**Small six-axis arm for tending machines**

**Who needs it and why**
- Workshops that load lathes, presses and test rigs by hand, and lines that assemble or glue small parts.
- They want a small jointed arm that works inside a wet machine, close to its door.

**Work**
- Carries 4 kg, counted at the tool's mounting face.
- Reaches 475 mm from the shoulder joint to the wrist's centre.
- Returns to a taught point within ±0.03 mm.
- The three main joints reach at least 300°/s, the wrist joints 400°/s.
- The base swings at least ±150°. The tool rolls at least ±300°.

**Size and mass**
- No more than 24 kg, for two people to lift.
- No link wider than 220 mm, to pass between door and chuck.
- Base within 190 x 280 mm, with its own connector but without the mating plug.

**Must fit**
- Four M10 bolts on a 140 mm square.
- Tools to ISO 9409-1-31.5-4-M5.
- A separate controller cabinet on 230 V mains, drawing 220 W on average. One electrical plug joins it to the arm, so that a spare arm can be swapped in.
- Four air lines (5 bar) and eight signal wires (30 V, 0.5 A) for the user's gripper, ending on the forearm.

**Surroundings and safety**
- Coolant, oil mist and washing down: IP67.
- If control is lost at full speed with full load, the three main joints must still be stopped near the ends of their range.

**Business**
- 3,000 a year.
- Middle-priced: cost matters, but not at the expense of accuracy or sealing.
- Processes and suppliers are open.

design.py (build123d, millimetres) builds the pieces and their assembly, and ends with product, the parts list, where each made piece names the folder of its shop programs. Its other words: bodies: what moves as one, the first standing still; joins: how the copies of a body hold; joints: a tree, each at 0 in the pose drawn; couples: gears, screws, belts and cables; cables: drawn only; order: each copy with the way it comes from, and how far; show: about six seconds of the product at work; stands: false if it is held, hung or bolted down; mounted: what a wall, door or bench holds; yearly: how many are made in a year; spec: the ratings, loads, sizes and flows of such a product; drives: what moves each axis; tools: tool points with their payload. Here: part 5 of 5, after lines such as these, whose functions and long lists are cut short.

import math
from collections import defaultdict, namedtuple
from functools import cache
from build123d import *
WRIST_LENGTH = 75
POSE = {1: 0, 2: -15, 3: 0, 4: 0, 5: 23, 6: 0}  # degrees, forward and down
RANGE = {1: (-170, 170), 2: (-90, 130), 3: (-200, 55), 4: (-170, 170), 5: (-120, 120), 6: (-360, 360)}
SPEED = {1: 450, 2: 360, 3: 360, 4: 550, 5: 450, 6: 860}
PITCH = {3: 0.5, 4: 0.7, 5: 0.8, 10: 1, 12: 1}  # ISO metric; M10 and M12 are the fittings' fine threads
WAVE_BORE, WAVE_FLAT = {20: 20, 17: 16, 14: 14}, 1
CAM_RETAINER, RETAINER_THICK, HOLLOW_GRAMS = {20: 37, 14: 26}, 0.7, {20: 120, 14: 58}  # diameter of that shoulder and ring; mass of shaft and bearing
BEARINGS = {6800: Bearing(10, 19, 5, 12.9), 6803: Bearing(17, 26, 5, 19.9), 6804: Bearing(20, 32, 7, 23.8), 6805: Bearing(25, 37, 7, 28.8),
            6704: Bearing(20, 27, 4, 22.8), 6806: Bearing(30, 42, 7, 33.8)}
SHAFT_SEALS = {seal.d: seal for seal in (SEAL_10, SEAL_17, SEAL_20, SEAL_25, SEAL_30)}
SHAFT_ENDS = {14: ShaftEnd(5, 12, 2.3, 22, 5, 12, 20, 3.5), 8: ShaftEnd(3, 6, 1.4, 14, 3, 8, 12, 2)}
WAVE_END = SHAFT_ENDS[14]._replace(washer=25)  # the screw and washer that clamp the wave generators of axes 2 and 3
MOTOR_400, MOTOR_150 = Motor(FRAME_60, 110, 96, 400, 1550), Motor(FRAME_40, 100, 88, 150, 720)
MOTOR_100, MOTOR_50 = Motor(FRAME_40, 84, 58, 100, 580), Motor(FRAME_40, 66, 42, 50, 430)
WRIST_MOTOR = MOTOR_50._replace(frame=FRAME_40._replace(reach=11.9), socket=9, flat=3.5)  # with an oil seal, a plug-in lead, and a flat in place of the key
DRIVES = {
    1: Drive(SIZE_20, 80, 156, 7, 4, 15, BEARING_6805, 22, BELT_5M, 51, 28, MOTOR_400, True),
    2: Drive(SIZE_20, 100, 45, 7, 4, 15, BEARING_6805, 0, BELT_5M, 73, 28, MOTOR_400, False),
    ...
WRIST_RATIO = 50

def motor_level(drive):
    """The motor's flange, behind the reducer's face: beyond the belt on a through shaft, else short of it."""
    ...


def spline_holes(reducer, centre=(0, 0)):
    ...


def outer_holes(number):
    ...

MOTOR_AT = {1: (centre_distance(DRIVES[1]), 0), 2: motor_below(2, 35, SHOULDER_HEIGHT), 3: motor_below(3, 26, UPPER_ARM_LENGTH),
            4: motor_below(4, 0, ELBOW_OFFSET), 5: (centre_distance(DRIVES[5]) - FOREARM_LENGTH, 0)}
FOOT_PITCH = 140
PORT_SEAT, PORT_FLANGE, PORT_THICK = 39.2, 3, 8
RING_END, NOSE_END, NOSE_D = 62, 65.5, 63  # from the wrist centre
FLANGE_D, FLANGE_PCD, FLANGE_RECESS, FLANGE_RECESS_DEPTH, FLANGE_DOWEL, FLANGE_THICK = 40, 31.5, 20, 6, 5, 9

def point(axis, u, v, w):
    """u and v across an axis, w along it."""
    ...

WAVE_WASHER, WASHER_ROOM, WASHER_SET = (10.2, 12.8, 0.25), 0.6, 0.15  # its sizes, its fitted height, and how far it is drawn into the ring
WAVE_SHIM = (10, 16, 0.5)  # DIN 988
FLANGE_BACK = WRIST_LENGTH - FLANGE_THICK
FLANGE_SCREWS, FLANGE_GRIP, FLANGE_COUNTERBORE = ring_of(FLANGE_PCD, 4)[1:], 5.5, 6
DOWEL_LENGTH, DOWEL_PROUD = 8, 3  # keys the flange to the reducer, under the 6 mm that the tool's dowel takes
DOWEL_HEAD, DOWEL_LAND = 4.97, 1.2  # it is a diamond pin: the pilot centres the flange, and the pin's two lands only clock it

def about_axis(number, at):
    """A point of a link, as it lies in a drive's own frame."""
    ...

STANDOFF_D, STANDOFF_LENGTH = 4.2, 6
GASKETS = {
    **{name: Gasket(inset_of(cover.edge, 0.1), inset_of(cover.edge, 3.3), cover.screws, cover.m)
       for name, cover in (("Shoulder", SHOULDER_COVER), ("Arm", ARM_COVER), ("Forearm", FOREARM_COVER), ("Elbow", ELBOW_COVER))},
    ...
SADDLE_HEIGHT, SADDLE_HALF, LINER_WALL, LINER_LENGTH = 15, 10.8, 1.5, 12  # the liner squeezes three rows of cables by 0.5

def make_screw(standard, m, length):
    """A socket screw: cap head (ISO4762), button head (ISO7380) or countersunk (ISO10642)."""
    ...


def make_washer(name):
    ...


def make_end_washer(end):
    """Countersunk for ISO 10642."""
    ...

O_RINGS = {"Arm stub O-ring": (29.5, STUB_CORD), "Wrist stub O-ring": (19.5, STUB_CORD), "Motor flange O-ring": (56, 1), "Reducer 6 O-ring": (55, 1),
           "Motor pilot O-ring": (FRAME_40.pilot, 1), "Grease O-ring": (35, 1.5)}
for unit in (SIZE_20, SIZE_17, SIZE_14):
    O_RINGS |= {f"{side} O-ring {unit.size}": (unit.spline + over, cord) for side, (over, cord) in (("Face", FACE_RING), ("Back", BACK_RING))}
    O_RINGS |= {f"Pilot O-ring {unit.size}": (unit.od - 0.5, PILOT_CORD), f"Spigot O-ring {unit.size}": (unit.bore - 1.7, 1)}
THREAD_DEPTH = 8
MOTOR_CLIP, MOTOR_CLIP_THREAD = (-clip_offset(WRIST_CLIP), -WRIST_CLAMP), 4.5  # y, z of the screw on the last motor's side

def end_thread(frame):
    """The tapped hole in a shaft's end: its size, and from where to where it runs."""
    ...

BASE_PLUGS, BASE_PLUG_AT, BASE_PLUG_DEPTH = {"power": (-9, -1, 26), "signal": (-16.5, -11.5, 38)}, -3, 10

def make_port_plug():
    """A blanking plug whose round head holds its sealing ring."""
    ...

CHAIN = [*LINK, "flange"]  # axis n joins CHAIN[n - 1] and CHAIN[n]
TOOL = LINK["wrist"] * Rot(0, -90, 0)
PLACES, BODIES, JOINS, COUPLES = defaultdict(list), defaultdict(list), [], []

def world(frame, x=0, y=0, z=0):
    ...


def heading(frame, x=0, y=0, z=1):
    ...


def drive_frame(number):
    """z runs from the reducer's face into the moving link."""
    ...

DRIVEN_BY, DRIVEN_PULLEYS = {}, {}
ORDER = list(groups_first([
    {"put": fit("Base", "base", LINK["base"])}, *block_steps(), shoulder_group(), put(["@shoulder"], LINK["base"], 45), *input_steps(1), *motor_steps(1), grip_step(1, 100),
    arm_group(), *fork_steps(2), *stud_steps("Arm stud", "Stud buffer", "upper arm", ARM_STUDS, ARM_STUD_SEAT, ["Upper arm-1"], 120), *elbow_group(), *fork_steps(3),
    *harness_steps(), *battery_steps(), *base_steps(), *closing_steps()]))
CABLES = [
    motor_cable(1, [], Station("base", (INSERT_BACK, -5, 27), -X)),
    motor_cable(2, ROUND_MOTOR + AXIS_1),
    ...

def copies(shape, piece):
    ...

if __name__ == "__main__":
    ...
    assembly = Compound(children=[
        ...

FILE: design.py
        *copies(make_end_washer(SHAFT_ENDS[14]), "End washer M5"),  # End washer M5
        *copies(make_washer("Toothed washer M4"), "Toothed washer M4"),  # Toothed washer M4
        *copies(make_washer("Bonded seal M4"), "Bonded seal M4"),  # Bonded seal M4
        *copies(make_screw("ISO7380", 4, 6), "Button screw M4x6"),  # Button screw M4x6
        *copies(make_screw("ISO7380", 4, 12), "Button screw M4x12"),  # Button screw M4x12
        *copies(make_screw("ISO4762", 3, 5), "Cap screw M3x5"),  # Cap screw M3x5
        *copies(make_screw("ISO4762", 3, 6), "Cap screw M3x6"),  # Cap screw M3x6
        *copies(make_screw("ISO4762", 3, 8), "Cap screw M3x8"),  # Cap screw M3x8
        *copies(make_screw("ISO4762", 3, 10), "Cap screw M3x10"),  # Cap screw M3x10
        *copies(make_screw("ISO4762", 3, 12), "Cap screw M3x12"),  # Cap screw M3x12
        *copies(make_screw("ISO4762", 3, 25), "Cap screw M3x25"),  # Cap screw M3x25
        *copies(make_screw("ISO4762", 4, 8), "Cap screw M4x8"),  # Cap screw M4x8
        *copies(make_screw("ISO4762", 4, 12), "Cap screw M4x12"),  # Cap screw M4x12
        *copies(make_screw("ISO4762", 4, 16), "Cap screw M4x16"),  # Cap screw M4x16
        *copies(make_screw("ISO4762", 5, 12), "Cap screw M5x12"),  # Cap screw M5x12
        *copies(make_screw("ISO10642", 3, 8), "Countersunk screw M3x8"),  # Countersunk screw M3x8
        *copies(make_screw("ISO10642", 5, 12), "Countersunk screw M5x12"),  # Countersunk screw M5x12
        *copies(make_screw("ISO4762", 3, 6), "Sealed screw M3x6"),  # Sealed screw M3x6
        *copies(make_screw("ISO4762", 3, 20), "Sealing screw M3x20"),  # Sealing screw M3x20
        *copies(make_screw("ISO4762", 3, 25), "Sealing screw M3x25"),  # Sealing screw M3x25
        *copies(make_screw("ISO4762", 4, 10), "Sealing screw M4x10"),  # Sealing screw M4x10
        *copies(make_screw("ISO4762", 3, 8), "Cover screw M3x8"),  # Cover screw M3x8
        *copies(make_screw("ISO4762", 3, 10), "Cover screw M3x10"),  # Cover screw M3x10
        *copies(make_screw("ISO4762", 4, 16), "Cover screw M4x16"),  # Cover screw M4x16
        *copies(make_screw("ISO4762", 4, 20), "Cover screw M4x20"),  # Cover screw M4x20
        *copies(make_port_plug(), "Port plug M5x4"),  # Port plug M5x4
    ])


# ================================================================ product
def made(names, material, finish):
    return {name: {"folder": name.lower().replace(" ", "_"), "material": material, "finish": finish} for name in names}


def named(*starts):
    return [name for name in PLACES if name.startswith(starts)]


def bought(what, material, finish, grams, **more):
    return {"bought": what, "material": material, "finish": finish, "grams": grams, **more}


def threads(points, m, start, end, male=False):
    return [{"male": male, "d": m, "pitch": PITCH[m], "from": [*p, start], "to": [*p, end]} for p in points]


def reducer_pieces(number):
    drive, reducer = DRIVES[number], DRIVES[number].reducer
    option = f", with its hollow input shaft {drive.bearing.d} x {drive.bore}, ground cam and retained flexible bearing" if drive.through else f", wave generator bored {WAVE_BORE[reducer.size]}"
    what = f"strain wave reducer, {reducer.series} hat unit {reducer.size} with sealed output bearing and {len(outer_holes(number))} outer holes{option}, {drive.ratio} to 1, axis {number}"
    return {f"Circular spline {number}": bought(what, "alloy steel", "grey steel", round(0.42 * reducer.grams), threads=threads(spline_holes(reducer), reducer.screw, 0, THREAD_DEPTH)),
            f"Flexspline {number}": bought(what, "alloy steel", "bright steel", round(0.52 * reducer.grams)),
            f"Wave generator {number}": bought(what, "bearing steel", "bright steel", HOLLOW_GRAMS[reducer.size] if drive.through else round(0.06 * reducer.grams))}


def motor_pieces(motor):
    ends = "short shaft with flat and tapped end, seat for an oil seal, 450 mm plug-in flexing lead to the rear" if motor.flat else "short keyed shaft with tapped end"
    what = (f"AC servo motor {motor.watts} W 200 V, {motor.frame.side} square, {8000 if motor.watts == 50 else 6700} rpm, {ends}, "
            "with 24 V brake and absolute encoder, and separate power, brake and encoder plugs")
    housing = bought(what, "aluminium", "black paint", round(0.8 * motor.grams))
    shaft = bought(what, "steel", "bright steel", round(0.2 * motor.grams), threads=threads([(0, 0)], *end_thread(motor.frame)))
    if motor.flat:
        ends = [list(point("x", *MOTOR_CLIP, motor.frame.side / 2 - depth)) for depth in (0, MOTOR_CLIP_THREAD)]
        clip = {"male": False, "d": 3, "pitch": PITCH[3], "from": ends[0], "to": ends[1]}
        return {f"Motor {motor.watts} W with lead": {**housing, "threads": [clip]}, f"Motor shaft {motor.watts} W with flat": shaft}
    return {f"Motor {motor.watts} W": housing, f"Motor shaft {motor.watts} W": shaft}


def end_washer(end):
    return bought(f"countersunk shaft end washer M{end.screw}, {end.washer} x {end.thick}", "steel", "blackened steel", round(end.washer ** 2 * end.thick / 190, 1))


def special_screw(name, what, finish):
    m, length = (int(n) for n in name.split(" M")[-1].split("x"))
    return bought(f"socket cap screw M{m} x {length}, {what}", "steel", finish, round((m ** 2 * length + 2.6 * m ** 3) / 190, 1), threads=threads([(0, 0)], m, 0, -length, True))


WRIST_REDUCER = f"strain wave reducer, flat closed unit 14 with sealed output bearing, {WRIST_RATIO} to 1, axis 6"
PLUG = "heavy-duty bulkhead connector size 6B with locking lever, 20 contacts 250 V 10 A and 36 for signals, IP67, with a latched power plug and signal plug on its back"
USER_SOCKET = "circular socket M12 A, 8 pins, 30 V 2 A, with sealing cap, and a latched 8-pole plug on its back"
SCREWS = {"Cap screw": ("ISO4762", "blackened steel"), "Cover screw": ("ISO4762", "stainless steel"), "Button screw": ("ISO7380", "blackened steel"),
          "Countersunk screw": ("ISO10642", "stainless steel"), "Washer": ("ISO7089", "zinc steel")}
PIECES = {
    **made(["Base"], "aluminium A380", "black paint"),
    **made(["Shoulder", "Upper arm", "Elbow", "Forearm", "Wrist body", *(name for name in PLACES if name.endswith(" cover"))], "aluminium A380", "white paint"),
    **made(["Bottom plate", "Rear plate"], "mild steel S235", "black paint"),
    **made(["Hatch"], "aluminium 5052-H32", "white paint"),
    **made(["Port block"], "aluminium 6061-T6", "white paint"),
    **made(["Hub lid", *named("Driven pulley", "Motor pulley", "Base motor pulley", "Small motor pulley", "Cable tube")], "aluminium 6061-T6", "aluminium"),
    **made(named("Input shaft"), "alloy steel 42CrMo4", "bright steel"),
    **made(["Arm stub", "Wrist stub"], "stainless steel 420", "bright steel"),
    **made(["Tool flange", "Reducer back cover", *named("Input housing")], "steel C45", "blackened steel"),
    **made(["Motor flange"], "aluminium 6061-T6", "black paint"),
    **made(["Zero pin"], "steel C45", "white paint"),
    **made(["Stop pin", "Arm stud", "Elbow stud"], "alloy steel 42CrMo4", "white paint"),
    **made(["Stop block"], "structural steel S355", "black paint"),
    **made(["Stud buffer", "Elbow buffer"], "TPU", "white plastic"),
    **made(["Stop pad"], "TPU", "black plastic"),
    **made(named("Motor plate"), "mild steel S235", "zinc steel"),
    **made(["Cable saddle", "Cable bracket", "Battery plate"], "steel DC01", "zinc steel"),
    **made([f"{name} gasket" for name in GASKETS], "rubber NBR", "white rubber"),
    **made(["Bottom gasket", "Rear gasket", "Connector gasket", *named("Cable grip")], "rubber NBR", "black rubber"),
    **made(["Battery board"], "FR4", "green plastic"),
    **{name: piece for number in DRIVES for name, piece in reducer_pieces(number).items()},
    "Reducer housing 6": bought(WRIST_REDUCER, "alloy steel", "blackened steel", 290),
    "Reducer output 6": bought(WRIST_REDUCER, "alloy steel", "blackened steel", 85, threads=threads(FLANGE_SCREWS, 3, FLANGE_BACK, FLANGE_BACK - 6)),
    "Wave generator 6": bought(WRIST_REDUCER, "bearing steel", "bright steel", 30),
    **{name: piece for motor in (MOTOR_400, MOTOR_150, MOTOR_100, MOTOR_50, WRIST_MOTOR) for name, piece in motor_pieces(motor).items()},
    **{f"Belt {n}": bought(f"timing belt round-tooth {d.belt.pitch} mm, {d.belt.width} wide, endless, {d.teeth * d.belt.pitch} long, {d.teeth} teeth", "rubber", "black rubber",
                           round(d.teeth * d.belt.pitch ** 2 * d.belt.width / 1500, 1), flexible=True) for n, d in DRIVES.items()},
    **{name: bought(f"ball bearing {n}-2RS{' C3' * (n in (6803, 6804, 6805))}, {b.d} x {b.od} x {b.width}", "bearing steel", "bright steel", round(share * (b.od ** 2 - b.d ** 2) * b.width / 250, 1))
       for n, b in BEARINGS.items() for name, share in ((f"Bearing {n} outer ring", 0.65), (f"Bearing {n} inner ring", 0.35))},
    **{f"Shaft seal {s.d}": bought(f"rotary shaft seal {s.d} x {s.od} x {s.width}, FKM", "rubber FKM", "black rubber", round(s.od / 10)) for s in SHAFT_SEALS.values()},

    **{name: {"bought": f"ORING {bore}x{cord}"} for name, (bore, cord) in O_RINGS.items()},
    **{f"End washer M{end.screw}": end_washer(end) for end in SHAFT_ENDS.values()},
    "Wave generator washer": end_washer(WAVE_END),
    "Wave generator shim": bought("shim ring DIN 988, {} x {} x {}".format(*WAVE_SHIM), "spring steel", "bright steel", 0.5),
    **{name: special_screw(name, "class 10.9, zinc-nickel, self-sealing with an FKM O-ring under the head", "zinc steel") for name in named("Sealing screw")},
    **{name: special_screw(name, "class 10.9, zinc-nickel, thread precoated with sealant to DIN 267-27", "zinc steel") for name in named("Sealed screw")},
    "Dowel": bought(f"diamond locating pin, hardened, press-in shank {FLANGE_DOWEL} m6, head {DOWEL_HEAD} x {DOWEL_PROUD}, {DOWEL_LENGTH} long", "steel", "bright steel", 1),
    "Saddle liner": bought(f"silicone sleeving 16 x {LINER_WALL}, slit, {LINER_LENGTH} long", "silicone", "grey rubber", 1.2),
    **{name: bought(f"P-clip {name.split()[-1]} mm with rubber lining, M3", "steel", "zinc steel", round(1 + float(name.split()[-1]) / 5, 1)) for name in named("Cable clip")},
    "In-line plug": bought("in-line plug set in a screw-on holder, keyed and latched: power 4 contacts 250 V 5 A, brake 2 contacts, encoder 8 contacts 50 V", "PA6-GF30", "black plastic", 7),
    "Wave washer": bought("wave spring washer {} x {} x {}, free height 1.1, 35 N at {}".format(*WAVE_WASHER, WASHER_ROOM), "spring steel", "blackened steel", 0.1, flexible=True),
    "Toothed washer M4": bought("toothed lock washer DIN 6798 A M4, 8 x 0.5", "spring steel", "zinc steel", 0.15),
    "Bonded seal M4": bought("bonded seal M4, 4.5 x 7 x 1, nitrile", "steel", "zinc steel", 0.15),
    "Connector housing": bought(PLUG, "aluminium", "black paint", 70),
    "Connector insert": bought(PLUG, "PC", "dark grey plastic", 60),
    "Connector lever": bought(PLUG, "PA6-GF30", "black plastic", 12),
    **{f"Base {kind} plug": bought(PLUG, "PA6-GF30", "white plastic", 5) for kind in BASE_PLUGS},
    "Battery pack": bought("lithium thionyl chloride primary pack 3.6 V 5.2 Ah, two ER14505, fused, with lead and plug", "steel", "blue plastic", 38),
    "Cable tie": bought("cable tie 2.5 x 160, nylon, 80 N", "pa66", "white plastic", 0.4, flexible=True),
    "Cable bush": bought("snap bushing for a 14 mm hole, 12 inside, nylon", "pa66", "black plastic", 0.9),
    "Standoff": {"bought": f"STANDOFF M3x{STANDOFF_LENGTH}"},
    "Earth terminal": bought("crimp ring terminal M4, 1.5-2.5 mm2", "copper", "tin", 0.8),
    "Air union M10x13": bought("push-in bulkhead union M10 x 1, 4 mm tube, 10 bar, with sealing ring", "brass", "nickel", 12, threads=threads([(0, 0)], 10, 0, -5, True)),
    "Air fitting M5x4": bought("push-in fitting M5, 4 mm tube, round body with inner hexagon, 10 bar", "brass", "nickel", 4, threads=threads([(0, 0)], 5, 0, -3.5, True)),
    "Port plug M5x4": bought("blanking plug M5 with hexagon socket and sealing ring", "brass", "nickel", 1.6, threads=threads([(0, 0)], 5, 0, -3.5, True)),
    "Signal socket M12x10": bought(USER_SOCKET, "brass", "nickel", 18, threads=threads([(0, 0)], 12, 0, -PORT_THICK, True)),
    "Signal plug": bought(USER_SOCKET, "PA6-GF30", "white plastic", 1),
    **{name: {"bought": f"{standard} {name.split()[-1]}", "finish": finish} for kind, (standard, finish) in SCREWS.items() for name in named(kind)},
}
# N m: the reducers' rated torque and repeated peak, which are no more than each motor gives through its gearing at 65 % efficiency.
# The peaks of axes 3 and 4 are held under their reducers' 70 and 23, for the sake of the belts.
RATINGS = {1: (44, 96), 2: (52, 107), 3: (31, 54), 4: (7, 18), 5: (5.1, 15), 6: (3.7, 12)}
PAYLOAD, TOOL_POINT = 4, world(TOOL, z=WRIST_LENGTH)  # kg


def hinges(number):
    """An axis, and the shafts that turn with it."""
    frame, fixed = drive_frame(number) if number in DRIVES else TOOL * Pos(0, 0, RING_END), CHAIN[number - 1]
    line = {"type": "hinge", "on": fixed, "at": world(frame), "axis": heading(frame)}
    yield {"name": f"axis {number}", "moves": CHAIN[number], **line, "range": [end - POSE[number] for end in RANGE[number]]}
    if number in DRIVES:
        yield {"name": f"input {number}", "moves": f"input {number}", **line}
        line = {**line, "at": world(frame, *about_axis(number, MOTOR_AT[number]), -motor_level(DRIVES[number]))}
    yield {"name": f"rotor {number}", "moves": f"rotor {number}", **line}


def pose(*angles, seconds):
    return {"move": {f"axis {n}": angle - POSE[n] for n, angle in enumerate(angles, 1)}, "seconds": seconds}


product = {
    "name": "Six-axis robot arm",
    "yearly": 3000,
    "pieces": PIECES,
    "bodies": dict(BODIES),
    "joins": JOINS,
    "joints": [joint for number in RANGE for joint in hinges(number)],
    "couples": COUPLES,
    "drives": [{"joint": f"axis {n}", "by": DRIVEN_BY[n], "rated": rated, "peak": peak, "speed": SPEED[n], "brake": True} for n, (rated, peak) in RATINGS.items()],
    "tools": [{"on": "Tool flange-1", "at": TOOL_POINT, "payload_kg": PAYLOAD}],
    "cables": CABLES,
    "order": ORDER,
    "show": [pose(-85, 30, 0, 0, 60, 90, seconds=1.2), pose(-85, 50, -5, 0, 45, 90, seconds=0.5), pose(0, -25, -20, 90, -60, -90, seconds=1.3),
             pose(90, 30, 0, 0, 60, -200, seconds=1.3), pose(90, 50, -5, 0, 45, -200, seconds=0.5), pose(*POSE.values(), seconds=1.2)],
    "stands": False,
    "mounted": ["Base-1"],
    # Volts and watts are the cabinet's mains and mean draw; the arm itself gets its drivers' 200 V
    "spec": {"grams": 21000, "ip": 67, "volts": 230, "watts": 220, "mates": [["Tool flange-1", f"PCD {FLANGE_PCD}"], ["Base-1", f"holes {FOOT_PITCH}"]],
             "loads": [{"on": "Tool flange-1", "newtons": round(9.81 * PAYLOAD), "way": [0, 0, -1], "at": TOOL_POINT}]},
}
